Hand-over note after the visit to the culvert and basin contractors

They clear sludge from culverts, tanks and ponds that nobody may enter while they are full. They want a tracked dredging robot, driven from the bank by camera, that loosens sludge and sends it ashore. We expect to sell 60 a year.

**Size.** The 500 mm size, measured over the tracks. Everything must pass an opening 600 mm wide and 650 mm high. Length up to 2.2 m and mass up to 400 kg, for their trailer and crane.

**Work.** Clear a lane at least 400 mm wide. The intake's edge must reach 25 mm below track level and rise 200 mm above it. Up to 100 m³/h, or up to 30 m of head, with 15 mm solids. Travel at 15 m/min. Work 10 m deep and on 20 degree slopes, also with 30 kg of sludge at the intake. Full shifts in grit.

**Knocks.** 2,500 N head-on at the intake's edge, or as a pull on a snagged supply bundle. The bundle also hangs on the rear with 400 N.

**What they already own.** A bank station giving 70 L/min of oil at 160 bar, and 24 V, of which we may use 200 W. Jet water comes by a G1/2 hose. The sleeved bundle is 58 mm across. The slurry hose is 116 mm outside, on a 3 inch cam coupling. Electrics to IP68.

**Money.** Build cost up to €30,000 each, and no more than €5,000 of one-off tooling.

**Our shop.** We are plate workers and welders with a small machine room. Our press brake can't fold deep, narrow channels, and our foundry doesn't pour high-chromium iron.

The designer's answer:

**What the numbers ask for**

Pumping dominates. In water, 100 m³/h at about 20 m is 5.4 kW, and I allow 36 N m at 2,700 r/min, or 10.2 kW, at the shaft. The electrical supply gives 200 W, so every drive runs on oil and electricity only controls, lights and films.

The worst travel case is a 2,500 N push while climbing 20 degrees with a full intake. At up to 430 kg, with ballast, the slope adds 430 × 9.81 × sin 20° = 1.4 kN, so the track drives are sized for 3.9 kN, though the ground's grip may give out first. At 10 m the hull bears 1 bar.

**Hull over the tracks, head in front**

Two 120 mm tracks leave 260 mm between them. A hull there loses: the valves are 208 mm long over their coils, and DN12 hoses need bends of 70 mm radius beside them. The hull therefore sits above, with its floor at 285 mm, and uses the full width.

The pump could stand in the hull behind a suction hose. That hose, 116 mm outside, would have to flex through the whole lift in the 430 mm between nose and hood, and would be the first place to clog. I put the pump on the lifting head, behind the hood, with a short welded duct to its eye. A hatch in the duct's floor lets it be cleared. The 650 mm height leaves room for the motor to stand straight on the pump.

**Gathering 400 mm inside 500 mm**

An auger with opposed flights carries sludge to the middle. A chain case at one end would take about 50 mm from the 444 mm inside the hood and leave 394 mm, too little. A bevel box in the middle keeps the width. The price is 158 mm without flights, where the sludge must flow to the strainer by itself. Two water jets point forward and loosen the sludge ahead of the hood.

A 63 cm³ orbital motor gives 140 N m, and the 24:16 bevel pair brings about 200 N m to a jammed auger. Each half has an 8 × 7 × 56 key. If one half takes the jam, its flank bears 200,000 / 12.5 / (48 × 3) = 111 MPa. The pinion's spindle runs in a 6305 and a 6008, 98 mm apart, so the motor's shaft only turns it.

**Passing 15 mm solids**

The strainer's slots are 15 mm wide. The 170 mm impeller has 17 mm round it at the foot of the volute, and about 16 mm beside its shroud after the casting's draft. Its rim runs at 24 m/s, and u²/2g is 29 m, so 30 m of head is close to the limit.

A 20 cm³ piston motor drives it directly. With 25 bar lost in the lines it still has 20 × 13.5 / 2π = 43 N m before its own losses, against 36.

High-chromium iron would last longest, but our foundry doesn't pour it. The volute is ductile iron, the impeller 42CrMo4, whose hardening isn't specified in the model yet, and a replaceable 450 HB plate lies under the vanes.

**Lifting and pushing down**

Two 40/25 cylinders with 70 mm of stroke swing the head from 12.9 degrees down to 22.8 up. They lift on the rod side: 766 mm² × 13.5 MPa = 10.3 kN each. The lever is shortest, 87 mm, with the head right down, and there they give 1,800 N m.

The 99 kg head counted at the auger's axis, 30 kg at the lip and the 2,500 N knock need at most 1,200 N m. A lock valve on the head holds it if a hose from the hull fails. If one between that valve and a cylinder fails, 0.5 mm throttles in the cylinders' rod-side ports let the head sink slowly. That can still crush a hand at the duct's hatch, so a fifth lift pin props the raised head for clearing. It is kept in the left bracket under its own nut. With the head right up and the station's oil shut off, it goes through the bracket's front hole, and the arm's heel comes to rest under it after 3 mm. Head and load weigh on it with 99 × 9.81 × 0.312 + 30 × 9.81 × 0.488 = 447 N m, or 447 / 0.074 = 6.0 kN, which bends the heel's two plates at 3,000 × 55 / 1,365 = 121 MPa. It can't stand the cylinders' push, so it must be back in its place before the oil returns. The 20 mm pins are hardened stainless, and the six that carry the lift run in greased bronze bushes.

**Tracks**

Each 11-tooth sprocket sits on the shaft of a 160 cm³ orbital motor, with no gearbox. The worst case needs 3.9 kN / 2 × 0.105 m = 205 N m a side, and the motor gives about 290 at 135 bar. At 15 m/min it turns 23 r/min and takes 3.6 L/min.

The track frame is a deep U that our brake can't fold, so two angles are welded along its top. The idler's fork slides 34 mm to tension the belt. Idlers and rollers have sealed bearings behind cassette mud seals.

**Keeping water out**

The tub is 10 mm plate, and the rear wall 20 mm because it also carries the tail and two of the four lifting eyes. The 8 mm lid spans a 456 × 292 opening: 0.51 × 0.1 × 292² / 8² = 68 MPa, well inside S235. It has a nitrile gasket and 18 screws. A relief valve opens outward at 0.3 bar in case oil leaks inside.

**Holding the bundle**

A swivelling tail, 25 degrees each way, grips the bundle between rubber pads, so its fittings carry no pull. A snag pulls 140 mm above the upper bush. With the 400 N hanging load the 30 mm pin sees 496 N m, or 188 MPa. In 304, which yields at about 210 MPa, the margin would be thin, and it would hold only for a level pull. If the taut bundle slants down by 20 degrees at the tail's tip, the pull alone bends the pin with 2,500 × (0.94 × 0.14 + 0.34 × 0.42) = 690 N m, or 260 MPa, and 304 would yield. The pin is therefore duplex stainless 1.4462, which yields at 450 MPa: with the hanging load it sees (690 + 146) / 2.65 = 315 MPa. A snag close behind the tail pulls more steeply: at 45 degrees it bends the pin with 2,500 × 0.71 × 0.56 = 990 N m, and (990 + 146) / 2.65 = 429 MPa is near yield. The worst pull, at 72 degrees, makes it (2,500 × 0.443 + 146) / 2.65 = 473 MPa, which is over yield, so the pin must be thicker.

**How it is made at 60 a year**

A cast hull or hood would use up the tooling money, so both are laser-cut, bent or rolled plate, welded. Only the volute and impeller need patterns. Seats that must line up are machined after welding: the motor seat and both cap seats on one fixture, and the arms' bosses reamed in line. Shafts are turned, and housings turned or milled. Motors, cylinders, valves, tracks, gears, seals, lamps and camera are bought.

**Oil, wires and hoses**

Two steel pipes lead from the rear wall to one drilled manifold with five valves. Oil hoses to the head leave by the nose and have slack for the whole lift. One board on a shelf above the hoses switches nine coils. Each circuit has its own fuse, and each lead a coded plug. The controller holds the proportional coils at 0.8 A, which is 0.8² × 25 = 16 W in a warm coil. Four of these, the lift's coil at 30 W, two lamps at 18 W and the camera at 8 W make 138 W.

**Assembly and service**

Weld, leak-test and paint the hull. Fit pipes, manifold, valves and board through the lid's opening, then the track motors, wheels and tracks. Build the bevel box and pump on the bench, fit them to the head, and pin the head on. Tail, hoses and lid come last. Seven grease nipples serve the pivots, cylinder eyes and tail.

**Check against the brief**

- Width: met. 500 mm over the tracks, about 534 over the water hoses.
- Height: met without the slurry hose, about 580 mm with the head down. With the hose on, to be tested: it leaves upward, and stays under 650 mm only if it bends back on a radius of about 200 mm. The contractors must say whether theirs does; if not, the outlet needs an elbow.
- Length: met, 1,970 mm with the tail straight and the head up.
- Mass: met without ballast. Specified at 320 kg; the pieces add up to an estimated 339, plus about 20 of hoses and oil. Ballast may bring it up to the full 400, so with it the robot must be weighed. The M10 lifting eyes are rated 230 kg each in line with their threads, but the rear two are pulled across, so the crane's lift has to be worked out.
- Lane: met, 444 mm inside the hood.
- Edge: met, 39 mm below to 243 above. With the head up, the duct's rear is only 29 mm off the ground.
- Flow and head: to be tested. The 29 m above is short of 30, so for that head the impeller must turn faster: 2,800 r/min gives 32 m. Solids of 15 mm: met by the gaps as drawn, but the casting tolerance must leave 15 of the 16 mm.
- Speed: met for each drive. All drives at full speed ask for about 73 L/min before leakage, so the controller then slows the pump.
- Depth: to be tested. The lid's stress allows it; the other panels and the sealing need a pressure test.
- Slope: missed with a full head. I estimate the mass centre 154 mm behind the idlers and 262 mm up, so empty it tips forward at atan(154 / 262) = 30 degrees. With 30 kg at the lip it tips at 20, which leaves nothing to spare, and with that head raised at an estimated 18. If the load still weighs 30 kg under water, where the robot itself is lighter, I estimate only 8 to 10. The driver must carry a load low. The rear needs ballast, out of the 400 - 359 = 41 kg still free; its weight and place have to be worked out for 20 degrees under water with a full, raised head.
- 400 N: met by the tail pin, at 146 / 2.65 = 55 MPa. 2,500 N: met by the torque of lift and tracks, and by the duplex tail pin when a snagged bundle slants down by 20 degrees, at 315 of 450 MPa, but missed at 72 degrees, at 473. The welded head, a thicker pin under a steeper pull, the tail's bracket and the grip on the bundle are to be tested.
- 200 W: met, at 138. 24 V: not shown. Warm proportional coils need 0.8 × 25 = 20 V, so the bundle may lose only 4 V, and we must ask its length. IP68: the lamps, camera and cable glands are rated for it; the hull is to be tested.
- Water, bundle and slurry connections: met, by a G1/2 inlet, rubber pads 54 mm apart and a 3 inch cam coupling. Station: open. The pump motor needs a third oil line for its case drain, which the contractors must confirm.
- Full shifts in grit: to be tested. The pump's iron and steel will wear sooner than high-chromium iron.
- Cost and tooling: not costed. Welded plate, bought drives and only two cast pieces serve them.

Other trade-offs: two low-pressure hoses at the pump motor bend on an estimated 62 and 66 mm, under their rated 70. They could crack and spray oil, so they must be rerouted to keep 70 mm over the whole lift, clear of the slurry hose. The duct's top clears each track by 8 mm, and by an estimated 4 with the head right down and the idlers out. Whether that outlasts the belt's 2 mm of side play and the welding tolerance must be worked out.

The model that follows doesn't have the ballast, the thicker tail pin, the new hose runs or the impeller's hardening yet. I won't release it until all four are in.

design.py (build123d, millimetres) builds the pieces and their assembly, and ends with product, the parts list, where each made piece names the folder of its shop programs. Its other words: bodies: what moves as one, the first standing still; joins: how the copies of a body hold; joints: a tree, each at 0 in the pose drawn; stops: copies that meet at the end of a range; loops: pins that close a linkage; couples: gears, screws, belts and cables; cables: drawn only; order: each copy with the way it comes from, and how far; show: about six seconds of the product at work; digs: goes into the ground; yearly: how many are made in a year; spec: the ratings, loads, sizes and flows of such a product; drives: what moves each axis; tools: tool points with their payload. Part 1 of 5:

FILE: design.py
"""Tracked dredging robot, 500 mm size. x forward, y to the robot's left, z up; x = 0 on the sprockets' axis."""
import functools
import math
from itertools import pairwise

from build123d import *


def sin(a):
    return math.sin(math.radians(a))


def cos(a):
    return math.cos(math.radians(a))


def tan(a):
    return math.tan(math.radians(a))


SIDES = (-1, 1)  # right, left
SHEET, PLATE, HEAVY = 5, 8, 10  # plate thicknesses
BEND_R = 5
WELD_GAP = 0.1
CUT_PLAY = 0.3  # of a turned piece in a laser-cut hole
G34, G12, G14, G18 = 26.44, 20.96, 13.16, 9.73  # pipe threads G3/4, G1/2, G1/4 and G1/8 (ISO 228), major diameters
PITCHES = {4: 0.7, 5: 0.8, 6: 1, 8: 1.25, 10: 1.5, 12: 1.75, 16: 2, G34: 1.814, G12: 1.814, G14: 1.337, G18: 0.907}
CLEAR = {4: 4.5, 5: 5.5, 6: 6.6, 8: 9, 10: 11, 12: 13.5}
BEARINGS = {6004: (20, 42, 12), 6005: (25, 47, 12), 6008: (40, 68, 15), 6205: (25, 52, 15), 6206: (30, 62, 16), 6305: (25, 62, 17)}  # ISO 15: bore, outside, width
SEAT_FIT = 0.02  # N7: a bearing's seat is this much under its outer ring; G7: this much over a ring that floats
CIRCLIPS = {42: (44.5, 1.75, 1.85), 52: (55, 2, 2.15), 62: (65, 2, 2.15)}  # DIN 472: groove, thickness, groove width
CIRCLIP_RINGS = {42: (5.9, 4.1, 7.1), 52: (6.7, 4.7, 7.6), 62: (7.3, 5.5, 8.4)}  # lug, width, gap
SHAFT_CIRCLIPS = {30: (28.6, 1.5, 1.6)}  # DIN 471: groove, thickness, groove width
SHAFT_CIRCLIP_RINGS = {30: (5, 3.5, 4.6)}
LIP_SEAL_W, LEAD_IN = 7, 1.5  # a lead-in is this deep, at 30 degrees
ROLLER_SEAL, IDLER_SEAL, CASE_SEAL, CAP_SEAL = (20, 42, 10), (25, 52, 10), (25, 42, 12), (25, 47, 12)  # cassette seals: shaft, outside, width
NIPPLE, NIPPLE_STUD, NIPPLE_RISE = 6, 5.5, 35  # DIN 71412 grease nipple: thread, its length, and its slope on an arm's boss
FACE_RING, FACE_GROOVE = (86, 2), (2.7, 1.5)  # O-ring between two flanges: bore, cord; width and depth of its groove
HUB_PLAY = 0.02  # g6: a shaft is this much under a keyed hub, or an inner ring that slides
LOCK_WASHERS, LOCK_T = {8: (8.7, 16.6), 10: (10.7, 21)}, 2.5  # DIN 25201 wedge-lock pairs: bore, outside
KEYS = {20: (6, 6, 3.5, 2.8), 25: (8, 7, 4, 3.3), 32: (10, 8, 5, 3.3)}  # DIN 6885: width, height, depth in shaft, depth in hub

# Tracks
WIDTH = 500
TRACK_W, TRACK_PITCH, TRACK_LINKS, TEETH = 120, 60, 30, 11
TRACK_Y = (WIDTH - TRACK_W) / 2
BELT_IN, BELT_OUT, AXLE_Z = 97, 111, 125
PITCH_R = TEETH * TRACK_PITCH / (2 * math.pi)
IDLER_X = (TRACK_LINKS - TEETH) * TRACK_PITCH / 2
GUIDE_H, GUIDE_Y, TRACK_WINDOW = 22, (23, 35), (32, 20)
TREAD_HALF, TREAD_RELIEF = 21, (11, 3)  # the wheels bear on the unbroken belt on both sides of its windows; a roller's groove: half width, depth
SPROCKET_T, SPROCKET_TIP, SPROCKET_HOLE, SPROCKET_HOLES_R = 15, 109, 27, 61
HUB_D, HUB_SEAT, HUB_L = 64, 56, 50
HUB_CAP_D, HUB_CAP_T, CROWN, CROWN_SLOTS, CROWN_SLOT = 42, 8, (26, 6), 6, (6, 5)  # the crown round the bolt: bore, height; its slots: width, depth
ROLLER_XS, ROLLER_R = (208, 341), 60
ROLLER_Z = AXLE_Z - BELT_IN + ROLLER_R
IDLER_HUB, ROLLER_HUB = (36, 22.5), (32, 18.5)  # a hub's face, and its bearing's, from the middle
IDLER_POCKET = (80, 164, 28)  # in its inboard face: from and to which diameter, depth
FRAME_W, FRAME_X, FRAME_Z, FRAME_WINDOW = 80, (144, 395), (68, 184), (172, 250, 148)
CROSS_T, TOWER_HALF, WEB_Z = 12, 122, 155
HAUNCH_Z = (166, 205)  # the front cross plate's arms pass over the forks and under the belts: their lower edge, their top at the tower
FIXING_HOLES = [(s * 100, 100) for s in SIDES]  # hold the rear cross plate on the mill
TENSION_SLOT, TENSION_Z, BRIDGE_X, BRIDGE_Z = 34, 166, 455, (142, 182)
TENSION_BOLT = 220
FORK_PLAY, SHIM_H = 1.5, 32  # fork and rollers have this play on each side of the welded frame, and shims take it up
FORK = [(168, 69, 10), (392, 69, 20), (438, 94, 20), (586, 92, 3), (586, 150, 3), (466, 173, 20), (441, 173, 20), (394, 144, 20), (168, 144, 10)]
MOTOR_Y, MOTOR_PLATE_R, MOTOR_PLATE_T, MOTOR_SLOT = 153, 68, 15, 38
MOTOR_PILOT, PILOT_H, MOTOR_BOLTS, MOTOR_L, MOTOR_FLANGE = 82.55, 6.35, 106.4, 144, 14  # SAE A flange
MOTOR_SHAFT, TRACK_SHAFT = (25, 32, 14, 55), (32, 35, 11, 60)  # diameter, collar, and from the flange: shoulder, end
MOTOR_KEY, TRACK_KEY = (25, 32, 35), (32, 45, 35.5)  # shaft, length, middle
MOTOR_PAD, MOTOR_SQUARE = 48, 96
TRACK_PORTS, AUGER_PORTS = (43, 78), (18, 42)
AUGER_ELBOW_LEAN = 45  # the auger motor's upper elbow leans left, so that its hose keeps a wide bend with the head raised

# Hull
REAR_X, FLOOR_Z, KNUCKLE_Z, SHOULDER_Z, SHOULDER = -70, 285, 385, 470, 35
TUB_T, TUB_R, KNUCKLE_R, REAR_T = 10, 16, 8, 20  # the hull bears 1 bar outside, and its rear wall the tail and the lifting eyes
NOSE_TIP, NOSE = (519, 377), 27
DECK_Z, OPENING = 462, (456, 292)
DECK_HALF = WIDTH / 2 - (SHOULDER_Z - KNUCKLE_Z) * tan(SHOULDER) - TUB_T * cos(SHOULDER) - WELD_GAP
LID, LID_X, LID_T, GASKET_T = (526, 360), 195, 8, 2
LID_GRID, LID_PITCH = (6, 5), (98, 81)
LID_SCREWS = [((i - (LID_GRID[0] - 1) / 2) * LID_PITCH[0], (j - (LID_GRID[1] - 1) / 2) * LID_PITCH[1])
              for i in range(LID_GRID[0]) for j in range(LID_GRID[1]) if i in (0, LID_GRID[0] - 1) or j in (0, LID_GRID[1] - 1)]
LID_Z = DECK_Z + HEAVY + GASKET_T
SOCKETS = {G12: (32, 37, 36), G14: (24, 29, 32)}  # body, collar, length
SOCKET_OUT = 10
REAR_PORTS = [(32, 436), (-25, 370)]  # pressure, return: y, z
REAR_DRAIN, RELIEF, BILGE = (25, 366), (0, 320), (-36, 312)  # the pump motor's drain line, the hull's relief valve and its drain plug
REAR_GLAND, LAMP_GLANDS, REAR_EYES = (-18, 440), (100, 432), (149, 440)
FLOOR_PORTS = [(x, s * y) for s in SIDES for x, y in ((-34, 60), (-10, 25))]  # to the track motors
NOSE_PORT = 50  # from the nose's tip, along each face
TEE_SKEW, TEE_HEADING, TEE_SOCKET_L = 30, 120, 40  # the tee leans away from the slurry hose, inward and down: angle, its heading from up the face
UPPER_PORTS, TEE_TURN, NOSE_GLAND_Y = (-110, -42), 85, 130  # pump return, auger A
LOWER_PORTS, SMALL_PORTS = (24, 70), (-76, -140, 112)  # auger B, pump supply; two lift lines, case drain

# Valves and board
MANIFOLD, MANIFOLD_X, STATION = (84, 280, 80), 130, 50
BED_X, BED_HALF, BED_T, BED_NOTCH = (10, 205), 222, PLATE, 70  # the mounting plate
MANIFOLD_Z = FLOOR_Z + TUB_T + BED_T
MANIFOLD_SCREWS = [(i * 33, j * 131.5) for i in SIDES for j in SIDES]
# ISO 4401-03 face, seen from above onto the manifold: with the 31 mm pair of bolts at +x, P lies at +y and A at +x.
VALVE_BOLTS = [(21.5, -15.5), (21.5, 15.5), (-19, 16.25), (-19, -16.25)]
VALVE_PORTS, VALVE_WAY = {"P": (0, 10.4), "T": (0, -10.4), "A": (8.75, 0), "B": (-8.75, 0)}, 6.5
GALLERY_X, GALLERY_Z, GALLERY_D, MAIN_PORT_D, MAIN_PORT_Y, RETURN_PORT_Y = {"P": -15, "T": 9}, 15, 17, 14, 112, -28
GALLERY_WAY_X = {"P": -11, "T": 9}  # where the slanted ways from the valves meet them
WORK_PORT_Z, PORT_DEPTH = {G12: (64, 32), G14: (68, 43)}, 15
OIL_PIPE_D, OIL_PIPE_WALL, OIL_PIPE_BEND = 18, 2, 45  # precision tube for 18 L fittings, ISO 8434-1
WALL_ELBOW, COUPLING_SEAT, OIL_PIPE_GRIP = (36, 24), 19, 15  # an elbow's rise and reach to the tube's end, a straight coupling's length to it
VALVE_H, COIL_X, COIL_PLUG, COIL_PLUG_Z = 46, 66, 28, 54  # a DIN 43650 plug stands on its coil's socket: 85 mm over its screw, and 91 mm are free under the lid
BOARD, BOARD_X, BOARD_T, STANDOFF = (160, 104), 335, 1.6, 15
SHELF_Z, POST, POST_D = 412, (BOARD_X, 66), 16  # the board stands above the hoses
BOARD_HOLES = [(i * 74, j * 46) for i in SIDES for j in SIDES] + [(0, j * 46) for j in SIDES]
OUTPUT_XS, OUTPUT_Y = (-58, -38, -18, 18, 38, 58), 46  # headers along both long edges
INPUT_X, SUPPLY_YS, SENSOR_YS, VIDEO_BACK = 74, (-22, 0, 22), (-12, 12), 17
PROBE = (196, -126)

# Head lift
LIFT_Y, BRACKET_GAP, ARM_GAP = 200, 52, 28
PIVOT, RAM_PIN, ROD_PIN = (770, 258), (672, 380), (1038, 325)
PROP, PROP_REST = (696, 302), (655, 305)  # a spare lift pin props the raised head, above the heel of the left arm; and where it is kept
BRACKET_TOP, BRACKET_TOP_END, FRONT_EYE_X, CAMERA_SCREW_XS = 410, 645, 538, (596, 626)
BRACKET = [(480, 301), (560, 299, 300), (650, 282, 300), (782, 218, 30), (812, 262, 24), (786, 290, 20), (728, 296, 50), (696, 338, 40), (701, 408, 26), (640, BRACKET_TOP, 200)]
BRACKET_WINDOW = [(542, 333, 8), (637, 327, 8), (633, 377, 10), (553, 387, 10)]
ARM = [(735, 228, 28), (850, 218, 200), (990, 146), (1080, 290), (1072, 330, 10), (1036, 354, 22), (960, 268, 130), (830, 261, 150), (701, 321, 8), (688, 292, 8), (737, 269, 12)]
PIN_D, PIN_HOLE, PIN_HEX, PIN_HEAD, PIN_THREAD, PIN_SHORT = 19.95, 20, 27, 10, 26, 0.3
BOSS_D, BOSS_L, BUSH = 38, 50, (20, 23, 20)
ROD_EYE_D, ROD_BUSH = 35, (20, 23, 25)
RAM_PORT_DEPTH, THROTTLE_L, THROTTLE_D = 18, 6, 0.5  # a throttle is screwed into each cylinder's rod-side port, under its banjo
RAM_BORE, RAM_ROD, RAM_TUBE, RAM_CLOSED, RAM_STROKE, RAM_FRONT, RAM_PORTS, RAM_PORT_Z = 40, 25, 50, 322, 70, 252, (62, 208), 40
RAM_LENGTH = math.dist(RAM_PIN, ROD_PIN)
RAM_SLOPE = math.degrees(math.atan2(RAM_PIN[1] - ROD_PIN[1], ROD_PIN[0] - RAM_PIN[0]))

# Hood and auger; u lies along the hood's top, w along the auger motor's axis
AUGER, HOOD_R, HOOD_TILT, HOOD_TOP, HOOD_HALF = (1076, 180), 125, 30, 83, 222
HOOD_Z = AUGER[1] - HOOD_R
LIP_REACH, LIP_W, LIP_BEVEL = 138, 40, 25
STRAINER, STRAINER_GRID, STRAINER_PITCH, STRAINER_ANGLE = (15, 64), (5, 4), (27, 76), 54  # slots that pass solids to 15 mm
NECK_NOTCH = 43
SEAT_W, HUMP_HALF, HUMP_U, HUMP_SLOPE = 190, 70, (-67, 58), 45
SEAT_WING, SEAT_WING_HOLE = (20, 110), (31, 90)
SEAT_STOCK, SEAT_FACE_D = 2.5, 132  # after welding, the seats of the neck, the motor and both caps are faced and bored on one fixture
HUMP_W = SEAT_W - SEAT_STOCK
CAP_SEAT_D, CAP_SEAT_T = 104, 7
CAP_D, CAP_T, CAP_SPIGOT, CAP_REACH, CAP_SCREWS = 100, 16, 56, 42, 52
CAP_FLOAT, CAP_HOLE = 1.5, 10  # a cap finds its place on the auger's shaft before its screws are tightened
AUGER_R, AUGER_TUBE, AUGER_Y, FLIGHT_PITCH, FLIGHT_T, FLIGHT_TURN = 100, 60, (79, 188), 130, 6, 179.9
AUGER_HUB_L, AUGER_BOLT_Y, COLLAR_L, CAP_BEARING_Y = 64, 174, 30, 208
MODULE, PINION_TEETH, WHEEL_TEETH, FACE_W = 4, 16, 24, 18
CASE_R, CASE_TOP, CASE_HALF, CASE_BORE, CASE_SCREWS_R, CASE_BEARING_Y = 68, 70, 46, 106, 60.5, 43
CASE_BELLY = (121, 27)  # between the covers' screws the case is bored wider: diameter, half length
COVER_T, COVER_OUT, SPIGOT_L, ORING = 6, 75, 8, 2.5
COVER_WEB, COVER_RELIEF = 36, (46, 1)  # the bore between bearing and seal; diameter and depth of the relief inside the outer ring's shoulder
WHEEL_HUB, PINION_HUB, AUGER_SHAFT_HALF = (5, CASE_BEARING_Y), (35, CASE_TOP), 221
FILL_W, PLUG_L = 10, 8  # oil stands to the filling plug
NECK_FLANGE, NECK_D, NECK_WAIST, NECK_FOOT, NECK_HEAD, NECK_PILOT = 128, 72, 78, 16, 12, 3
NECK_SCREWS = [(i * 50, j * 20) for i in SIDES for j in SIDES]
MOTOR_SCREWS = [(i * MOTOR_BOLTS / 2 * sin(45), j * MOTOR_BOLTS / 2 * sin(45)) for i in SIDES for j in SIDES]
QUILL_D, QUILL, QUILL_KEYWAY = 46, (16, 68), 36  # the hollow end of a spindle, from and to below its motor's flange
AUGER_MOTOR_W = SEAT_W + HEAVY

# Pump; w runs up its axis from the duct's top
PUMP, PUMP_TILT = (778, 22, 130), 20
DUCT_HALF, DUCT_KINK_X, DUCT_TAPER, DUCT_REAR_X, DUCT_FRONT_X = 166, 900, 18, 672, 1030
DUCT_TOP_HALF = TRACK_Y - TRACK_W / 2 - 8  # where the duct's top swings between the tracks
HATCH, HATCH_X, HATCH_RIM, HATCH_T = (150, 110), 860, 20, 3  # hand hole under the duct, to clear the pump's eye and the strainer's back
HATCH_SCREWS = [(i * (HATCH[0] + HATCH_RIM) / 2, j * (HATCH[1] + HATCH_RIM) / 2) for i in (-1, 0, 1) for j in SIDES]
THIN_GASKET, EYE_D = 1, 80
WEAR_T = SHEET + THIN_GASKET  # the wear plate with its gasket
SPIRAL_R, SPIRAL_STEP, CUTWATER = 102, 8.5, -32  # radius of the first quarter, growth a quarter: 15 mm solids pass all round the impeller
VOLUTE_WALL, VOLUTE_IN, VOLUTE_BOSS, VOLUTE_EAR, VOLUTE_STOCK, DRAFT = 8, 52, 94, 16, 3, 1.5
OUTLET, OUTLET_D, OUTLET_PAD, OUTLET_TOP = (132, -112), 76, 110, 76  # 3 inch port
OUTLET_SCREWS = [(OUTLET[0] + i * 44, OUTLET[1] + j * 44) for i in SIDES for j in SIDES]
VOLUTE_SCREWS = [(117, 30), (45, 113), (-94, 88), (-135, -11), (-90, -110), (30, -151), (150, -178), (150, -46)]
IMPELLER_R, VANES, VANE_T, IMPELLER_W, IMPELLER_HUB = 85, 6, 7, (6, 39, 46), (16, 48)
BACK_VANES, BACK_VANE_TOP = (34, 80), 55  # from and to which radius
SEAL_L, SEAT_T, SEAL_ROOM, SEAT_D, SEAL_VENT = 40, 8, 58, 40, 4  # 25 mm mechanical seal to EN 12756, length L1K
SEAL_W = (IMPELLER_HUB[1] + SEAL_L - SEAT_T, IMPELLER_HUB[1] + SEAL_L)
OIL_ROOM, OIL_SEAL_W, PUMP_BEARING_W = 56, 114, 128  # oil chamber between the mechanical seal and a lip seal
SEAL_LEAD = (23, 20)  # the shaft's lead-in for both seals: from which diameter, angle
PUMP_NECK_W = WEAR_T + VOLUTE_BOSS
LANTERN_W, PUMP_MOTOR_W = 204, 279
LOCK, LOCK_SCREW_Y, LOCK_SCREW_UP, LOCK_ROWS, LOCK_FRONT_Y = (36, 70, 72), 24, -26, (-5, 23), 14
PUMP_PAD, PUMP_PORT_U, PUMP_PORTS = 50, -14, (64, 98, 30)  # on the motor's left, away from the outlet: return, make-up, supply
PUMP_DRAIN_U, PUMP_DRAIN_W = 44, 112
CHECK_VALVE_W, REAR_PLUG_TURN = 136, 70  # the plug behind the motor's check valve points left of straight back, clear of the flange's screws and, with the head raised, of the hull's nose
COUPLER_L, STUB_D, STUB_TOP, LEVER_TURN = 85, 100, 190, -30

# Water jets
PIPE_D, PIPE_WALL, PIPE_BEND, PIPE_X, INLET_Y = 22, 2.5, 50, (-130, 512), 30
CLAMP_W, CLAMP_H, CLAMP_FOOT, CLAMP_X, CLAMP_ALONG = 30, 36, 5, 224, 78
SINGLE, TWIN = (50, (0,), (-16.5, 16.5), 6), (67, (-18, 18), (0,), 8)  # DIN 3015 clamps, group 3: length, bores, bolts, thread
PIPE_Y = WIDTH / 2 - CLAMP_ALONG * sin(SHOULDER) + (CLAMP_FOOT + CLAMP_H / 2) * cos(SHOULDER)
PIPE_Z = KNUCKLE_Z + CLAMP_ALONG * cos(SHOULDER) + (CLAMP_FOOT + CLAMP_H / 2) * sin(SHOULDER)
BAR_HALF, BAR_U, BAR_CLAMP_Y, NOZZLE_Y, NOZZLE_DIP, BRANCH_HOLE = 178, 96, 92, 124, 12, 12
BAR_W = AUGER_MOTOR_W + SEAT_STOCK + CLAMP_FOOT + CLAMP_H / 2

# Tail; s runs back from its swivel
SWIVEL_X, TAIL_YAW = -280, 22
TAIL_BRACKET_HALF, TAIL_BRACKET_Z, TAIL_BRACKET_END, WASHER_T = 100, (266, 340), -324, 3
FOOT_Z = TAIL_BRACKET_Z[0] + HEAVY + WASHER_T
TAIL_IN, TAIL_FOOT, TAIL_RAMP, TAIL_Z, TAIL_DROOP, TAIL_END = 66, (-130, 35), 55, (355, 435), (372, 18), 426
TAIL_CAP, TAIL_CAP_T, TAIL_CAP_SKIRT, TAIL_SCREWS, TAIL_SCREW_Z, TAIL_BOLT = (234, 398), 3, (252, 380, 398), (271, 361), 410, (78, 420)
SLEEVE_D, SLEEVE_L, TAIL_PIN_END = 46, 54, 178
TAIL_BRACKET_R = 12
TAIL_BUSH, TAIL_BLOCK = (30, 34, 20), 56
SPACER_D = 12
GRIP_PAD, GRIP_GAP, GRIP_SCREWS, GRIP_SEAT = (80, 60, 6), 54, (-24, 24), (8.5, 2)
TAIL_SWING = math.degrees(math.asin((TAIL_BRACKET_HALF - HEAVY) / math.hypot(TAIL_FOOT[0], TAIL_IN / 2 + SHEET)) - math.atan2(TAIL_IN / 2 + SHEET, -TAIL_FOOT[0]))

# Lamps and hoses
LAMP, LAMP_LUG, LUG_T, LAMP_SCREW_YS = (-162, 165, 443), (35, 52), 14, (132, 152)
CAMERA, CAMERA_LUG = (588, 171, 478), (23, 42)
HOSE_ENDS = {G12: (27, 27, 70, 21), G14: (19, 17, 56, 13)}  # hexagon, ferrule, length, hose
ELBOW, BANJO, TEE = (64, 50), (55, 9), (52, 30, 18)
SLEEVE, TIE = 58, 5  # the umbilical, and the ties round it


# ---------------------------------------------------------------- ways of building

def outline(*corners):
    """A polygon; a corner's third number is its radius."""
    if sum(a[0] * b[1] - a[1] * b[0] for a, b in pairwise([*corners, corners[0]])) < 0:
        corners = corners[::-1]
    with BuildSketch() as shape:
        Polygon(*[c[:2] for c in corners], align=None)
        for x, y, *radius in corners:
            if radius:
                fillet(shape.vertices().sort_by_distance((x, y, 0))[0], radius[0])
    return shape.sketch


def about_x(*half):
    """Corners on the side of +y, and their mirror images."""
    return [*half, *[(x, -y, *r) for x, y, *r in reversed(half)]]


def about_y(*half):
    return [*half, *[(-x, y, *r) for x, y, *r in reversed(half)]]


def discs(d, *centres):
    with BuildSketch() as shape:
        with Locations(*centres):
            Circle(d / 2)
    return shape.sketch


def turned(outside, bore=()):
    """The half section of a round piece along z, from (diameter, z) points that rise along its outside and its bore."""
    inside = [(d / 2, z) for d, z in reversed(bore)] or [(0, outside[-1][1]), (0, outside[0][1])]
    return Plane.XZ * outline(*[(d / 2, z) for d, z in outside], *inside)


def steps(start, *lengths, ends=0.5, slope=45):
    """(diameter, z) points of a stepped outside from (diameter, z where it ends); a taper's third number is the diameter it starts with. A negative end chamfer opens a bore."""
    points, z = [], start
    for d, to, *taper in lengths:
        points += [(taper[0] if taper else d, z), (d, to)]
        z = to
    first, last, edge = lengths[0][0], lengths[-1][0], round(2 * ends * tan(slope), 2)
    return [(first - edge, start), (first, start + abs(ends)), *dict.fromkeys(points[1:-1]), (last, z - abs(ends)), (last - edge, z)]


def led_in(d):
    """The mouth of a bore with a lead-in."""
    return round(d + 2 * LEAD_IN * tan(30), 2)


def seal_bore(d, mouth, to):
    """Steps of a bore that takes a seal, with its lead-in."""
    return (d, mouth + LEAD_IN, led_in(d)), (d, to)


def rod(d, start, to, at=Plane.XY):
    return Solid.make_cylinder(d / 2, to - start, at.offset(start))


def hexagon(flats, start, to, at=Plane.XY):
    with BuildPart() as prism:
        with BuildSketch(at.offset(start)):
            RegularPolygon(flats / 2, 6, major_radius=False)
        extrude(amount=to - start)
    return prism.part


def drilled(d, depth, at, along, core=None, point=140):
    """A blind hole with its drill's point; a tapped one has its thread to depth, and its core three pitches deeper."""
    r, end = (core or d) / 2, depth + (3 * (d - core) if core else 0)
    corners = [(0, 0), (d / 2, 0), (d / 2, depth), *([(r, depth), (r, end)] if core else []), (0, end + r / tan(point / 2))]
    return Solid.revolve((Plane.XZ * outline(*corners)).face(), 360, Axis.Z).moved(Plane(at, z_dir=along).location)


def tap_drill(d):
    return {8: 6.8, 12: 10.2, G34: 24.5, G12: 19.2, G14: 11.8, G18: 8.8}.get(d) or d - PITCHES[d]


def tapped(d, depth, at, along):
    return drilled(d, depth, at, along, tap_drill(d))


def lead_in(d, at, along):
    return Solid.make_cone(d / 2 + LEAD_IN * tan(30), d / 2, LEAD_IN, Plane(at, z_dir=along))


def face_groove(z):
    """For an O-ring, in a face that looks up."""
    width, depth = FACE_GROOVE
    return rod(FACE_RING[0] + 2 * width, z - depth, z) - rod(FACE_RING[0], z - depth, z)


def key_seat(shaft, length, z):
    """The closed keyway of a shaft along z, on its +x side."""
    width, height, depth, _ = KEYS[shaft]
    with BuildPart() as seat:
        with BuildSketch(Plane((shaft / 2 - depth, 0, z), x_dir=(0, 0, 1), z_dir=(1, 0, 0))):
            SlotOverall(length, width)
        extrude(amount=height)
    return seat.part


def key_slot(shaft, start, to):
    width, _, _, depth = KEYS[shaft]
    return Solid.make_box(shaft / 2 + depth, width, to - start, Plane((0, -width / 2, start)))


def k_factor(t, radius):
    return 0.38 if radius <= t else 0.43 if radius <= 3 * t else 0.5


def allowance(angle, t=SHEET, radius=BEND_R):
    return math.radians(abs(angle)) * (radius + k_factor(t, radius) * t)


def setback(angle, t=SHEET, radius=BEND_R):
    return (radius + t) * tan(abs(angle) / 2)


def folded(flat, t, bends):
    """The solids of a blank that is bent. bends: {heading in the flat: [(where the bend begins, angle, inside radius), ...]}."""
    def between(shape, start, to):
        return (shape & Pos((start + to) / 2, 0) * Face.make_rect(to - start, 4000)).faces()

    def thick(faces):
        return [Solid.extrude(face, (0, 0, t)) for face in faces]

    solids, base = [], flat
    for heading, chain in bends.items():
        place = Rot(0, 0, heading)
        blank = place.inverse() * flat
        base = base - place * Pos(chain[0][0] + 1000, 0) * Face.make_rect(2000, 4000)
        for (start, angle, radius), after in zip(chain, [*[b[0] for b in chain[1:]], 2000]):
            length = allowance(angle, t, radius)
            hinge = Axis((start, 0, t + radius if angle > 0 else -radius), (0, -math.copysign(1, angle), 0))
            marks = [start, *sorted({round(v.X, 4) for v in blank.vertices() if start + 0.01 < v.X < start + length - 0.01}), start + length]
            for a, b in pairwise(marks):
                for strip in between(blank, a + 0.001, b - 0.001):
                    box = strip.bounding_box()
                    section = Face(Wire.make_polygon([(start, box.min.Y, 0), (start, box.max.Y, 0), (start, box.max.Y, t), (start, box.min.Y, t)]))
                    solids.append(place * Solid.revolve(section, abs(angle) * (b - a) / length, hinge).rotate(hinge, abs(angle) * (a - start) / length))
            place = place * Pos(hinge.position) * Rot(0, -angle, 0) * Pos(-hinge.position) * Pos(-length, 0, 0)
            solids += [place * panel for panel in thick(between(blank, start + length, after))]
    return thick(base.faces()) + solids


def frame(at, z, x=None):
    return Plane(at, x_dir=x, z_dir=z).location


def nose_x(z):
    return NOSE_TIP[0] - abs(z - NOSE_TIP[1]) * tan(NOSE)


def shell_w(u):
    """The outside of the hood's shell above the auger's axis."""
    return math.sqrt(HOOD_R**2 - min(u, 0) ** 2)


def lift_at(length):
    """The head's lift, from its place as drawn, at a length of the cylinders."""
    a, b = math.dist(PIVOT, RAM_PIN), math.dist(PIVOT, ROD_PIN)
    drawn, moved = (math.degrees(math.acos((a * a + b * b - c * c) / (2 * a * b))) for c in (RAM_LENGTH, length))
    return drawn - moved


def duct_roof(x):
    return PUMP[2] - PLATE / cos(PUMP_TILT) + (x - PUMP[0]) * tan(PUMP_TILT) - WELD_GAP


# ---------------------------------------------------------------- hull

TUB_BEND, KNUCKLE_BEND = (TUB_T, TUB_R), (TUB_T, KNUCKLE_R)
TUB_FLOOR = WIDTH / 2 - setback(90, *TUB_BEND)
TUB_SKIRT = TUB_FLOOR + allowance(90, *TUB_BEND) + KNUCKLE_Z - FLOOR_Z - setback(90, *TUB_BEND) - setback(SHOULDER, *KNUCKLE_BEND)
TUB_BENDS = {way: [(TUB_FLOOR, 90, TUB_R), (TUB_SKIRT, SHOULDER, KNUCKLE_R)] for way in (90, 270)}


def hull_tub_flat():
    foot, shoulder = TUB_FLOOR + allowance(90, *TUB_BEND), TUB_SKIRT + allowance(SHOULDER, *KNUCKLE_BEND)
    edge = shoulder + (SHOULDER_Z - KNUCKLE_Z) / cos(SHOULDER) - setback(SHOULDER, *KNUCKLE_BEND)
    low, high = FLOOR_Z + setback(90, *TUB_BEND), KNUCKLE_Z + setback(SHOULDER, *KNUCKLE_BEND) * cos(SHOULDER)
    with BuildSketch() as flat:
        add(outline(*about_x((REAR_X, edge), (nose_x(SHOULDER_Z), edge), (nose_x(high), shoulder), (nose_x(high), TUB_SKIRT),
                             (NOSE_TIP[0], foot + NOSE_TIP[1] - low, 4), (nose_x(low), foot))))
        add(discs(SOCKETS[G14][0] + CUT_PLAY, *FLOOR_PORTS), mode=Mode.SUBTRACT)
    return flat.sketch


def make_hull_tub():
    with BuildPart() as tub:
        add(folded(hull_tub_flat(), TUB_T, TUB_BENDS))
    return tub.part


def tub_inside(z):
    """Half the tub's inner width under its shoulders."""
    return WIDTH / 2 - TUB_T / cos(SHOULDER) - (z - KNUCKLE_Z) * tan(SHOULDER) - 2 * WELD_GAP


LAMP_ARM_Z = LAMP[2] - LAMP_LUG[1]
INSIDE_HALF = WIDTH / 2 - TUB_T - 2 * WELD_GAP
LAMP_SCREWS, LAMP_THREAD = about_y(*[(y, LAMP_ARM_Z) for y in LAMP_SCREW_YS]), 10


def rear_wall_flat():
    with BuildSketch() as flat:
        add(outline(*about_y((INSIDE_HALF, FLOOR_Z + TUB_T, TUB_R + 1), (INSIDE_HALF, KNUCKLE_Z - TUB_T * tan(SHOULDER / 2), KNUCKLE_R + 1), (tub_inside(DECK_Z), DECK_Z))))
        add([discs(SOCKETS[G12][0] + CUT_PLAY, *REAR_PORTS), discs(SOCKETS[G14][0] + CUT_PLAY, REAR_DRAIN)], mode=Mode.SUBTRACT)
        add([discs(G34, RELIEF), discs(G14, BILGE)], mode=Mode.SUBTRACT)
        add(discs(20, REAR_GLAND), mode=Mode.SUBTRACT)  # M20 x 1.5
        add(discs(16, *about_y(LAMP_GLANDS)), mode=Mode.SUBTRACT)  # M16 x 1.5
        add(discs(10, *about_y(REAR_EYES)), mode=Mode.SUBTRACT)
    return flat.sketch


def make_rear_wall():
    with BuildPart() as wall:
        extrude(rear_wall_flat(), amount=REAR_T)
        add([tapped(6, LAMP_THREAD, (y, z, 0), (0, 0, 1)) for y, z in LAMP_SCREWS], mode=Mode.SUBTRACT)
    return wall.part


CUP_LINES, CUP_BORE = steps(0, (20, 16)), (12, 10)


@functools.cache
def make_eye_cup():
    """Welded all round inside the rear wall, over an eye bolt's end."""
    with BuildPart() as cup:
        revolve(turned(CUP_LINES), Axis.Z)
        add(drilled(*CUP_BORE, (0, 0, 0), (0, 0, 1)), mode=Mode.SUBTRACT)
    return cup.part


NOSE_BENDS = {0: [(-setback(2 * NOSE), 2 * NOSE, BEND_R)]}


def nose_flat():
    lower = allowance(2 * NOSE) - 2 * setback(2 * NOSE)
    top, bottom = (DECK_Z - NOSE_TIP[1]) / cos(NOSE) - WELD_GAP, (NOSE_TIP[1] - FLOOR_Z - TUB_T) / cos(NOSE) - WELD_GAP
    with BuildSketch() as flat:
        add(outline(*about_x((-top, tub_inside(DECK_Z)), (-setback(2 * NOSE) - 1, INSIDE_HALF), (lower + bottom, INSIDE_HALF, TUB_R + 2))))
        add(discs(SOCKETS[G12][0] + CUT_PLAY, (-NOSE_PORT, -UPPER_PORTS[1]), *[(lower + NOSE_PORT, -y) for y in LOWER_PORTS]), mode=Mode.SUBTRACT)
        with Locations((-NOSE_PORT, -UPPER_PORTS[0])):
            SlotOverall(SOCKETS[G12][0] / cos(TEE_SKEW) + SHEET * tan(TEE_SKEW) + CUT_PLAY, SOCKETS[G12][0] + CUT_PLAY, rotation=TEE_HEADING, mode=Mode.SUBTRACT)
        add(discs(SOCKETS[G14][0] + CUT_PLAY, *[(lower + NOSE_PORT, -y) for y in SMALL_PORTS]), mode=Mode.SUBTRACT)
        add(discs(16, (-NOSE_PORT, -NOSE_GLAND_Y)), mode=Mode.SUBTRACT)  # M16 x 1.5
    return flat.sketch


def make_nose():
    with BuildPart() as nose:
        add(folded(nose_flat(), SHEET, NOSE_BENDS))
    return nose.part


def make_deck():
    with BuildPart() as deck:
        with BuildSketch():
            add(outline(*about_x((REAR_X - LID_X, DECK_HALF, 2), (nose_x(DECK_Z) + 1 - LID_X, DECK_HALF, 2))))
            RectangleRounded(*OPENING, 12, mode=Mode.SUBTRACT)
            add(discs(8, *LID_SCREWS), mode=Mode.SUBTRACT)
        extrude(amount=HEAVY)
    return deck.part


def make_lid_gasket():
    with BuildPart() as gasket:
        with BuildSketch():
            RectangleRounded(*LID, 4)
            RectangleRounded(*OPENING, 12, mode=Mode.SUBTRACT)
            add(discs(CLEAR[8], *LID_SCREWS), mode=Mode.SUBTRACT)
        extrude(amount=GASKET_T)
    return gasket.part


def make_lid():
    with BuildPart() as lid:
        with BuildSketch():
            RectangleRounded(*LID, 4)
            add(discs(CLEAR[8], *LID_SCREWS), mode=Mode.SUBTRACT)
        extrude(amount=LID_T)
    return lid.part


def socket_lines(thread):
    body, collar, length = SOCKETS[thread]
    return steps(SOCKET_OUT - length, (body, 0), (collar, SOCKET_OUT), ends=1), [(thread, SOCKET_OUT - length), (thread, SOCKET_OUT)]


@functools.cache
def make_large_socket():
    with BuildPart() as socket:
        revolve(turned(*socket_lines(G12)), Axis.Z)
    return socket.part


@functools.cache
def make_small_socket():
    with BuildPart() as socket:
        revolve(turned(*socket_lines(G14)), Axis.Z)
    return socket.part


TEE_SOCKET_LINES = steps(-TEE_SOCKET_L / 2, (SOCKETS[G12][0], TEE_SOCKET_L / 2), ends=1), [(G12, s * TEE_SOCKET_L / 2) for s in SIDES]


def make_tee_socket():
    """Stands askew in the nose, and is welded all round on both sides."""
    with BuildPart() as socket:
        revolve(turned(*TEE_SOCKET_LINES), Axis.Z)
    return socket.part


def make_mounting_plate():
    """Carries the manifold, and spreads the rear cross plate's load over the floor. Three notches leave room for a spanner on the lowest fittings."""
    with BuildPart() as plate:
        with BuildSketch():
            add(outline(*about_x(*[(x, BED_HALF, 10) for x in BED_X])))
            with Locations(*about_x((BED_X[0], MAIN_PORT_Y))):
                RectangleRounded(2 * (MANIFOLD_X - END_X - BED_X[0]), BED_NOTCH, 6, mode=Mode.SUBTRACT)
            with Locations((BED_X[1], RETURN_PORT_Y)):
                RectangleRounded(2 * (BED_X[1] - MANIFOLD_X - END_X), BED_NOTCH, 6, mode=Mode.SUBTRACT)
            add(discs(8, *[(MANIFOLD_X + x, y) for x, y in MANIFOLD_SCREWS]), mode=Mode.SUBTRACT)
            add(discs(4, PROBE), mode=Mode.SUBTRACT)
        extrude(amount=BED_T)
    return plate.part


# Stations from right to left: right track, lift, auger, pump, left track. Each: y, the face of its work ports, their thread, and their names from the top down.
STATIONS = [(-2 * STATION, -1, G14, "BA"), (-STATION, 1, G14, "AB"), (0, 1, G12, "AB"), (STATION, 1, G12, "A"), (2 * STATION, -1, G14, "BA")]
END_X, END_Y = MANIFOLD[0] / 2, MANIFOLD[1] / 2


def gallery_port(thread, gallery, face, y, d=MAIN_PORT_D):
    return thread, (face * END_X, y, GALLERY_Z), (-face, 0, 0), d, END_X - face * GALLERY_X[gallery]


# Each port: thread, mouth, the way in, and the diameter and depth of the passage behind it.
WORK_PORTS = [(thread, (face * END_X, y, z), (-face, 0, 0), 8, END_X - face * VALVE_PORTS[name][0] + 3) for y, face, thread, names in STATIONS for z, name in zip(WORK_PORT_Z[thread], names)]
MAIN_PORTS = [gallery_port(G12, "P", -1, MAIN_PORT_Y), gallery_port(G12, "T", -1, -MAIN_PORT_Y)]
RETURN_PORT, SENSOR_PORT = gallery_port(G12, "T", 1, RETURN_PORT_Y), gallery_port(G14, "P", -1, -1.5 * STATION, VALVE_WAY)
# The galleries are drilled from opposite ends, and plugged. Each ends at the last valve, so that the tank port passes P.
GALLERIES = [(G12, (GALLERY_X[name], end * END_Y, GALLERY_Z), (0, -end, 0), GALLERY_D, END_Y + 2 * STATION - 6) for name, end in (("P", 1), ("T", -1))]
WORK_WAYS = [(VALVE_PORTS[name][0], y, MANIFOLD[2] - z + 2) for y, _, thread, names in STATIONS for z, name in zip(WORK_PORT_Z[thread], names)]
GALLERY_WAYS = [((0, y + VALVE_PORTS[name][1], MANIFOLD[2]), (x, 0, GALLERY_Z - MANIFOLD[2])) for y, *_ in STATIONS for name, x in GALLERY_WAY_X.items()]


def make_manifold():
    top, down = MANIFOLD[2], (0, 0, -1)
    with BuildPart() as block:
        Box(*MANIFOLD, align=(Align.CENTER, Align.CENTER, Align.MIN))
        add([rod(CLEAR[8], 0, top, Plane((x, y, 0))) for x, y in MANIFOLD_SCREWS], mode=Mode.SUBTRACT)
        add([tapped(5, 10, (x, station[0] + y, top), down) for station in STATIONS for x, y in VALVE_BOLTS], mode=Mode.SUBTRACT)
        for ports, point in ((GALLERIES, 118), ([*WORK_PORTS, *MAIN_PORTS, RETURN_PORT, SENSOR_PORT], 140)):
            for thread, at, way, d, depth in ports:
                add([drilled(thread, PORT_DEPTH, at, way, tap_drill(thread)), drilled(d, depth, at, way, point=point)], mode=Mode.SUBTRACT)
        add([drilled(VALVE_WAY, depth, (x, y, top), down) for x, y, depth in WORK_WAYS], mode=Mode.SUBTRACT)
        add([drilled(VALVE_WAY, Vector(way).length + 2, Vector(at) - Vector(way).normalized() * 2, way) for at, way in GALLERY_WAYS], mode=Mode.SUBTRACT)
    return block.part


# Two bent pipes lead from elbows in the rear wall across to the manifold's main ports, and forward into them.
OIL_PIPE_X = REAR_X - SOCKET_OUT + SOCKETS[G12][2] + WALL_ELBOW[0]
OIL_PIPE_CORNERS = [(port[1][1], MANIFOLD_Z + GALLERY_Z) for port in MAIN_PORTS]
OIL_PIPE_LEGS = [(math.dist(corner, socket) - WALL_ELBOW[1], MANIFOLD_X - END_X - COUPLING_SEAT - OIL_PIPE_X) for corner, socket in zip(OIL_PIPE_CORNERS, REAR_PORTS)]


def oil_pipe(across, along):
    with BuildPart() as pipe:
        with BuildLine(Plane.XZ) as path:
            FilletPolyline((0, along), (0, 0), (across, 0), radius=OIL_PIPE_BEND)
        with BuildSketch(Plane.XY.offset(along)):
            Circle(OIL_PIPE_D / 2)
            Circle(OIL_PIPE_D / 2 - OIL_PIPE_WALL, mode=Mode.SUBTRACT)
        sweep(path=path.line)
    return pipe.part


def make_pressure_pipe():
    return oil_pipe(*OIL_PIPE_LEGS[0])


def make_tank_pipe():
    return oil_pipe(*OIL_PIPE_LEGS[1])


POST_LINE, POST_THREAD = steps(FLOOR_Z + TUB_T, (POST_D, SHELF_Z)), 14


@functools.cache
def make_shelf_post():
    with BuildPart() as post:
        revolve(turned(POST_LINE), Axis.Z)
        add(tapped(6, POST_THREAD, (0, 0, SHELF_Z), (0, 0, -1)), mode=Mode.SUBTRACT)
    return post.part


def make_board_shelf():
    """Shields the board from a hose that sprays, and lifts out with it."""
    x, y = POST[0] - BOARD_X, POST[1]
    with BuildPart() as shelf:
        with BuildSketch():
            RectangleRounded(BOARD[0] + 6, BOARD[1] + 6, 5)
            with Locations((x, 0)):
                RectangleRounded(40, 2 * y + POST_D, 5)
            add(discs(CLEAR[6], *about_x((x, y))), mode=Mode.SUBTRACT)
            add(discs(4, *BOARD_HOLES), mode=Mode.SUBTRACT)
        extrude(amount=SHEET)
    return shelf.part


def make_valve_board():
    with BuildPart() as board:
        with BuildSketch():
            Rectangle(*BOARD)
            add(discs(4.3, *BOARD_HOLES), mode=Mode.SUBTRACT)
        extrude(amount=BOARD_T)
    return board.part


# ---------------------------------------------------------------- undercarriage

FRAME_OUT, FORK_IN = TRACK_Y + FRAME_W / 2, FRAME_W + 2 * FORK_PLAY


def make_rear_cross_plate():
    top, bottom = FRAME_Z[1] + 6, FRAME_Z[0] - 8
    with BuildPart() as plate:
        with BuildSketch():
            add(outline(*about_y((FRAME_OUT - 2, bottom, 3), (FRAME_OUT - 2, 40, 3), (FRAME_OUT + 12, 40, 3), (FRAME_OUT + 12, top, 6), (TOWER_HALF, top, 6), (TOWER_HALF, FLOOR_Z))))
            with Locations((0, 175)):  # lets the sludge through
                RectangleRounded(160, 130, 25, mode=Mode.SUBTRACT)
            add(discs(CLEAR[8], *FIXING_HOLES), mode=Mode.SUBTRACT)
        extrude(amount=CROSS_T)
    return plate.part


def make_front_cross_plate():
    top, bottom, fork = FRAME_Z[1] + 2, TENSION_Z - 17, TRACK_Y - FRAME_W / 2 + 1
    with BuildPart() as plate:
        with BuildSketch():
            add(outline(*about_y((fork, HAUNCH_Z[0], 6), (fork, bottom, 3), (FRAME_OUT - 1, bottom, 3), (FRAME_OUT - 1, top, 3), (fork + SHEET, top, 12),
                                 (TOWER_HALF, HAUNCH_Z[1], 12), (TOWER_HALF, FLOOR_Z))))
            with Locations((0, 222)):
                RectangleRounded(160, 60, 25, mode=Mode.SUBTRACT)
            add(discs(12, *about_y((TRACK_Y, TENSION_Z))), mode=Mode.SUBTRACT)
        extrude(amount=CROSS_T)
    return plate.part


@functools.cache
def make_chassis_web():
    with BuildPart() as web:
        with BuildSketch():
            Rectangle(FRAME_X[1] - FRAME_X[0], FLOOR_Z - WEB_Z)
            SlotOverall(160, 60, mode=Mode.SUBTRACT)
        extrude(amount=PLATE)
    return web.part


def frame_bends(hand):
    return {180 - 90 * hand: [(FRAME_W / 2 - setback(90), 90, BEND_R)]}


def frame_half_flat(hand):
    """The frame is too deep a U for the brake: two angles are welded along its top."""
    def across(z):
        return hand * (FRAME_W / 2 - 2 * setback(90) + allowance(90) + FRAME_Z[1] - z)

    (rear, front), (x0, x1, sill) = FRAME_X, FRAME_WINDOW  # a spanner reaches the tension bolt's head through the window
    with BuildSketch() as flat:
        add(outline((rear, 0), (x0, 0), (x0, across(sill), 6), (x1, across(sill), 6), (x1, 0), (front, 0), *[(x, across(FRAME_Z[0]), 2) for x in (front, rear)]))
        add(discs(CLEAR[10], *[(x, across(ROLLER_Z)) for x in ROLLER_XS]), mode=Mode.SUBTRACT)
    return flat.sketch


@functools.cache
def make_right_frame_half():
    with BuildPart() as angle:
        add(folded(frame_half_flat(1), SHEET, frame_bends(1)))
    return angle.part


@functools.cache
def make_left_frame_half():
    with BuildPart() as angle:
        add(make_right_frame_half())
        mirror(about=Plane.XZ, mode=Mode.REPLACE)
    return angle.part


@functools.cache
def make_motor_plate():
    r, front = MOTOR_PLATE_R, FRAME_X[0] - CROSS_T
    with BuildPart() as plate:
        with BuildSketch():
            Circle(r)
            add(outline(*about_x((0, r), (front, r - 10))))
            Circle((MOTOR_PILOT + CUT_PLAY) / 2, mode=Mode.SUBTRACT)
            Rectangle(2 * r, MOTOR_SLOT, align=(Align.MAX, Align.CENTER), mode=Mode.SUBTRACT)  # the motor's shaft slides in from behind
            add(discs(CLEAR[12], *about_x((0, MOTOR_BOLTS / 2))), mode=Mode.SUBTRACT)
        extrude(amount=MOTOR_PLATE_T)
    return plate.part


@functools.cache
def make_fork_plate():
    with BuildPart() as plate:
        with BuildSketch():
            add(outline(*FORK))
            with Locations(*[(x, ROLLER_Z) for x in ROLLER_XS]):
                SlotCenterToCenter(TENSION_SLOT, CLEAR[10], mode=Mode.SUBTRACT)
            add(discs(CLEAR[10], (IDLER_X, AXLE_Z)), mode=Mode.SUBTRACT)
        extrude(amount=PLATE)
    return plate.part


@functools.cache
def make_frame_shim():
    """Cut from sheet of 0.5 to 2.5 mm, to suit its gap in the welded frame."""
    with BuildPart() as shim:
        with BuildSketch():
            with Locations((sum(ROLLER_XS) / 2, ROLLER_Z)):
                RectangleRounded(ROLLER_XS[1] - ROLLER_XS[0] + SHIM_H, SHIM_H, 4)
            add(discs(CLEAR[10], *[(x, ROLLER_Z) for x in ROLLER_XS]), mode=Mode.SUBTRACT)
        extrude(amount=FORK_PLAY)
    return shim.part


@functools.cache
def make_fork_bridge():
    with BuildPart() as bridge:
        with BuildSketch():
            RectangleRounded(FORK_IN, BRIDGE_Z[1] - BRIDGE_Z[0], 2)
        extrude(amount=HEAVY)
    return bridge.part

@functools.cache
def make_sprocket():
    with BuildPart() as sprocket:
        with BuildSketch():
            Circle(BELT_IN - 0.1)
            with PolarLocations(0, TEETH):
                add(outline(*about_x((BELT_IN - 5, 14), (SPROCKET_TIP, 8, 6))))
            with PolarLocations(SPROCKET_HOLES_R, 5):
                Circle(SPROCKET_HOLE / 2, mode=Mode.SUBTRACT)
            Circle((HUB_SEAT + CUT_PLAY) / 2, mode=Mode.SUBTRACT)
        extrude(amount=SPROCKET_T)
    return sprocket.part


HUB_LINES = steps(0, (HUB_SEAT, TRACK_Y + SPROCKET_T / 2 - MOTOR_Y - TRACK_SHAFT[2]), (HUB_D, HUB_L - 7), (HUB_D - 6, HUB_L - 2, HUB_D), (HUB_D - 6, HUB_L), ends=1), steps(0, (TRACK_SHAFT[0], HUB_L), ends=-0.5)
CROWN_TOP = HUB_CAP_T + CROWN[1]
HUB_CAP_LINES = steps(0, (HUB_CAP_D, CROWN_TOP), ends=1), [(CLEAR[8], 0), (CLEAR[8], HUB_CAP_T), (CROWN[0], HUB_CAP_T), (CROWN[0], CROWN_TOP)]


@functools.cache
def make_sprocket_hub():
    with BuildPart() as hub:
        revolve(turned(*HUB_LINES), Axis.Z)
        add(key_slot(TRACK_SHAFT[0], 0, HUB_L), mode=Mode.SUBTRACT)
    return hub.part


@functools.cache
def make_hub_cap():
    with BuildPart() as cap:
        revolve(turned(*HUB_CAP_LINES), Axis.Z)
        with BuildSketch(Plane.XY.offset(CROWN_TOP)), PolarLocations(HUB_CAP_D / 2, CROWN_SLOTS):
            Rectangle(HUB_CAP_D / 2, CROWN_SLOT[0])
        extrude(amount=-CROWN_SLOT[1], mode=Mode.SUBTRACT)
    return cap.part


def wheel_bore(hub, bearing):
    """One bore for two bearings between circlips, and a cassette seal outside each. Each bearing is pressed in from its own side, by its outer ring."""
    d, (face, seat) = BEARINGS[bearing][1] - SEAT_FIT, hub
    groove, _, slot = CIRCLIPS[BEARINGS[bearing][1]]
    return steps(-face, (d, -seat - slot), (groove, -seat), (d, seat), (groove, seat + slot), (d, face), ends=-LEAD_IN, slope=30)


IDLER_D, ROLLER_D = 2 * BELT_IN - 0.2, 2 * ROLLER_R - 0.2
ROLLER_SIDE = [(70, TREAD_HALF), (62, TREAD_HALF + 4), (62, ROLLER_HUB[0] - 1), (60, ROLLER_HUB[0])]
IDLER_LINES = ([(76, -IDLER_HUB[0]), (78, 1 - IDLER_HUB[0]), (78, -TREAD_HALF), *steps(-TREAD_HALF, (IDLER_D, TREAD_HALF), ends=1),
                (148, TREAD_HALF), (144, TREAD_HALF + 2), (132, TREAD_HALF + 2), (84, IDLER_HUB[0] - 3), (78, IDLER_HUB[0])], wheel_bore(IDLER_HUB, 6205))
ROLLER_LINES = ([*[(d, -z) for d, z in reversed(ROLLER_SIDE)],
                 *steps(-TREAD_HALF, (ROLLER_D, -TREAD_RELIEF[0]), (ROLLER_D - 2 * TREAD_RELIEF[1], TREAD_RELIEF[0]), (ROLLER_D, TREAD_HALF), ends=1), *ROLLER_SIDE], wheel_bore(ROLLER_HUB, 6004))


@functools.cache
def make_idler():
    inner, outer, depth = IDLER_POCKET
    with BuildPart() as idler:
        revolve(turned(*IDLER_LINES), Axis.Z)
        with BuildSketch(Plane.XY.offset(-TREAD_HALF)):
            Circle(outer / 2)
            Circle(inner / 2, mode=Mode.SUBTRACT)
        extrude(amount=depth, mode=Mode.SUBTRACT)
    return idler.part


@functools.cache
def make_roller():
    with BuildPart() as roller:
        revolve(turned(*ROLLER_LINES), Axis.Z)
    return roller.part


def axle_line(half, hub, bearing):
    """The inner rings stand still under their load, and slide on."""
    d, _, width = BEARINGS[bearing]
    collar = hub[1] - width
    return steps(-half, (d - HUB_PLAY, -collar), (d + 6, collar), (d - HUB_PLAY, half), ends=1)


IDLER_AXLE, ROLLER_AXLE, AXLE_THREAD = axle_line(FORK_IN / 2, IDLER_HUB, 6205), axle_line(FRAME_W / 2 - SHEET - FORK_PLAY, ROLLER_HUB, 6004), 19


def axle(line):
    with BuildPart() as shaft:
        revolve(turned(line), Axis.Z)
        add([tapped(10, AXLE_THREAD, (0, 0, s * line[-1][1]), (0, 0, -s)) for s in SIDES], mode=Mode.SUBTRACT)
    return shaft.part


@functools.cache
def make_idler_axle():
    return axle(IDLER_AXLE)


@functools.cache
def make_roller_axle():
    return axle(ROLLER_AXLE)


# ---------------------------------------------------------------- head lift

@functools.cache
def make_lift_bracket():
    with BuildPart() as plate:
        with BuildSketch():
            add(outline((nose_x(BRACKET[0][1]), BRACKET[0][1]), *BRACKET[1:], (nose_x(BRACKET_TOP), BRACKET_TOP), NOSE_TIP))
            add(outline(*BRACKET_WINDOW), mode=Mode.SUBTRACT)
            add(discs(PIN_HOLE, PIVOT, RAM_PIN, PROP, PROP_REST), mode=Mode.SUBTRACT)
        extrude(amount=PLATE)
    return plate.part


@functools.cache
def make_bracket_top():
    with BuildPart() as top:
        with BuildSketch():
            add(outline(*about_x((nose_x(BRACKET_TOP - HEAVY), BRACKET_GAP / 2), (BRACKET_TOP_END, BRACKET_GAP / 2))))
            add(discs(10, (FRONT_EYE_X, 0)), mode=Mode.SUBTRACT)
            add(discs(6, *[(x, 0) for x in CAMERA_SCREW_XS]), mode=Mode.SUBTRACT)
        extrude(amount=HEAVY)
    return top.part


def hood_section(reach=LIP_REACH):
    """The hood's outside, about the auger's axis."""
    crest = Vector(-sin(HOOD_TILT), cos(HOOD_TILT)) * HOOD_R
    brow = crest + Vector(cos(HOOD_TILT), sin(HOOD_TILT)) * HOOD_TOP
    with BuildSketch() as section:
        with BuildLine():
            ThreePointArc(crest, (-HOOD_R, 0), (0, -HOOD_R))
            Polyline((0, -HOOD_R), (reach, -HOOD_R), (reach, 3 - HOOD_R), brow, crest)
        make_face()
    return section.sketch


@functools.cache
def make_arm_plate():
    with BuildPart() as arm:
        with BuildSketch():
            add(outline(*ARM))
            with Locations(AUGER):
                add(hood_section(), mode=Mode.SUBTRACT)
            add(discs(BOSS_D + CUT_PLAY, PIVOT), mode=Mode.SUBTRACT)
            add(discs(PIN_HOLE, ROD_PIN), mode=Mode.SUBTRACT)
        extrude(amount=PLATE)
    return arm.part


BOSS_LINES = steps(-BOSS_L / 2, (BOSS_D, BOSS_L / 2)), steps(-BOSS_L / 2, (BUSH[1], BOSS_L / 2), ends=-0.5)


@functools.cache
def make_arm_boss():
    with BuildPart() as boss:
        revolve(turned(*BOSS_LINES), Axis.Z)
        add(rod(NIPPLE, 0, BOSS_D, Plane.YZ), mode=Mode.SUBTRACT)  # grease enters between the bushes, and drives the grit out at their ends
    return boss.part


LIFT_GRIP, ROD_GRIP = BRACKET_GAP + 2 * PLATE, ARM_GAP + 2 * PLATE


def pin_line(grip):
    """The nut draws the fork in by a few tenths, then seats on the shank; the M16 thread runs out under the washer."""
    end, corner = 1 - grip - PIN_THREAD, PIN_HEX / cos(30)
    return [(13, end), (16, end + 1.5), (16, PIN_SHORT - grip), (PIN_D - 1, PIN_SHORT - grip), (PIN_D, PIN_SHORT + 0.5 - grip), (PIN_D, 0),
            (corner + 0.2, 0), (corner + 0.2, PIN_HEAD - 1.5), (PIN_HEX - 1, PIN_HEAD)]


def pin(grip):
    with BuildPart() as bolt:
        revolve(turned(pin_line(grip)), Axis.Z)
        add(hexagon(PIN_HEX, -grip - PIN_THREAD, PIN_HEAD), mode=Mode.INTERSECT)
    return bolt.part


@functools.cache
def make_lift_pin():
    return pin(LIFT_GRIP)


@functools.cache
def make_rod_pin():
    return pin(ROD_GRIP)


# ---------------------------------------------------------------- hood and duct

SHELL_BENDS = {0: [(0, 180 - HOOD_TILT, HOOD_R - SHEET)]}


def hood_shell_flat():
    def around(angle):
        return allowance(angle, SHEET, HOOD_R - SHEET)

    crest = around(180 - HOOD_TILT)
    with BuildSketch() as flat:
        add(outline(*about_x((LIP_W - LIP_REACH, HOOD_HALF), (crest + HOOD_TOP, HOOD_HALF))))
        with Locations((around(STRAINER_ANGLE), 0)), GridLocations(*STRAINER_PITCH, *STRAINER_GRID):
            Rectangle(*STRAINER, mode=Mode.SUBTRACT)
        add(outline(*about_x((crest - NECK_NOTCH - 2, NECK_NOTCH), (crest + HOOD_TOP + 1, NECK_NOTCH))), mode=Mode.SUBTRACT)
    return flat.sketch


def make_hood_shell():
    with BuildPart() as shell:
        add(folded(hood_shell_flat(), SHEET, SHELL_BENDS))
    return shell.part


CAP_SCREW_SPOTS = [(i * CAP_SCREWS / 2, j * CAP_SCREWS / 2) for i in SIDES for j in SIDES]


@functools.cache
def make_hood_side():
    with BuildPart() as side:
        with BuildSketch():
            add(hood_section())
            Circle((CAP_SPIGOT + CAP_FLOAT) / 2, mode=Mode.SUBTRACT)
            add(discs(8, *CAP_SCREW_SPOTS), mode=Mode.SUBTRACT)
        extrude(amount=SHEET)
    return side.part


@functools.cache
def make_cap_seat():
    with BuildPart() as seat:
        with BuildSketch():
            Circle(CAP_SEAT_D / 2)
            Circle((CAP_SPIGOT + CAP_FLOAT) / 2, mode=Mode.SUBTRACT)
            add(discs(8, *CAP_SCREW_SPOTS), mode=Mode.SUBTRACT)
        extrude(amount=CAP_SEAT_T)
    return seat.part


def make_scraper_lip():
    with BuildPart() as lip:
        with BuildSketch(Plane.XZ):
            Polygon((0, 0), (LIP_W, 0), (LIP_W - SHEET / tan(LIP_BEVEL), SHEET), (0, SHEET), align=None)
        extrude(amount=HOOD_HALF, both=True)
    return lip.part


@functools.cache
def make_hump_slope():
    def down(u):
        return (HUMP_W - SHEET * cos(HUMP_SLOPE) - shell_w(u)) / sin(HUMP_SLOPE) - 4 * WELD_GAP

    rear, front = HUMP_U
    with BuildPart() as slope:
        with BuildSketch():
            with BuildLine():
                Polyline((rear, down(rear)), (rear, 0), (front, 0), (front, down(0)), (0, down(0)))
                ThreePointArc((0, down(0)), (rear / 2, down(rear / 2)), (rear, down(rear)))
            make_face()
        extrude(amount=SHEET, dir=(0, 0, 1))
    return slope.part


def hump_foot(u):
    return HUMP_HALF + (HUMP_W - shell_w(u) - 2) / tan(HUMP_SLOPE)


def make_hump_back():
    foot, w = hump_foot(HUMP_U[0]), shell_w(HUMP_U[0])
    with BuildPart() as back:
        with BuildSketch():
            add(outline(*about_y((foot, w), (foot, w + 2), (HUMP_HALF, HUMP_W))))
        extrude(amount=SHEET)
    return back.part
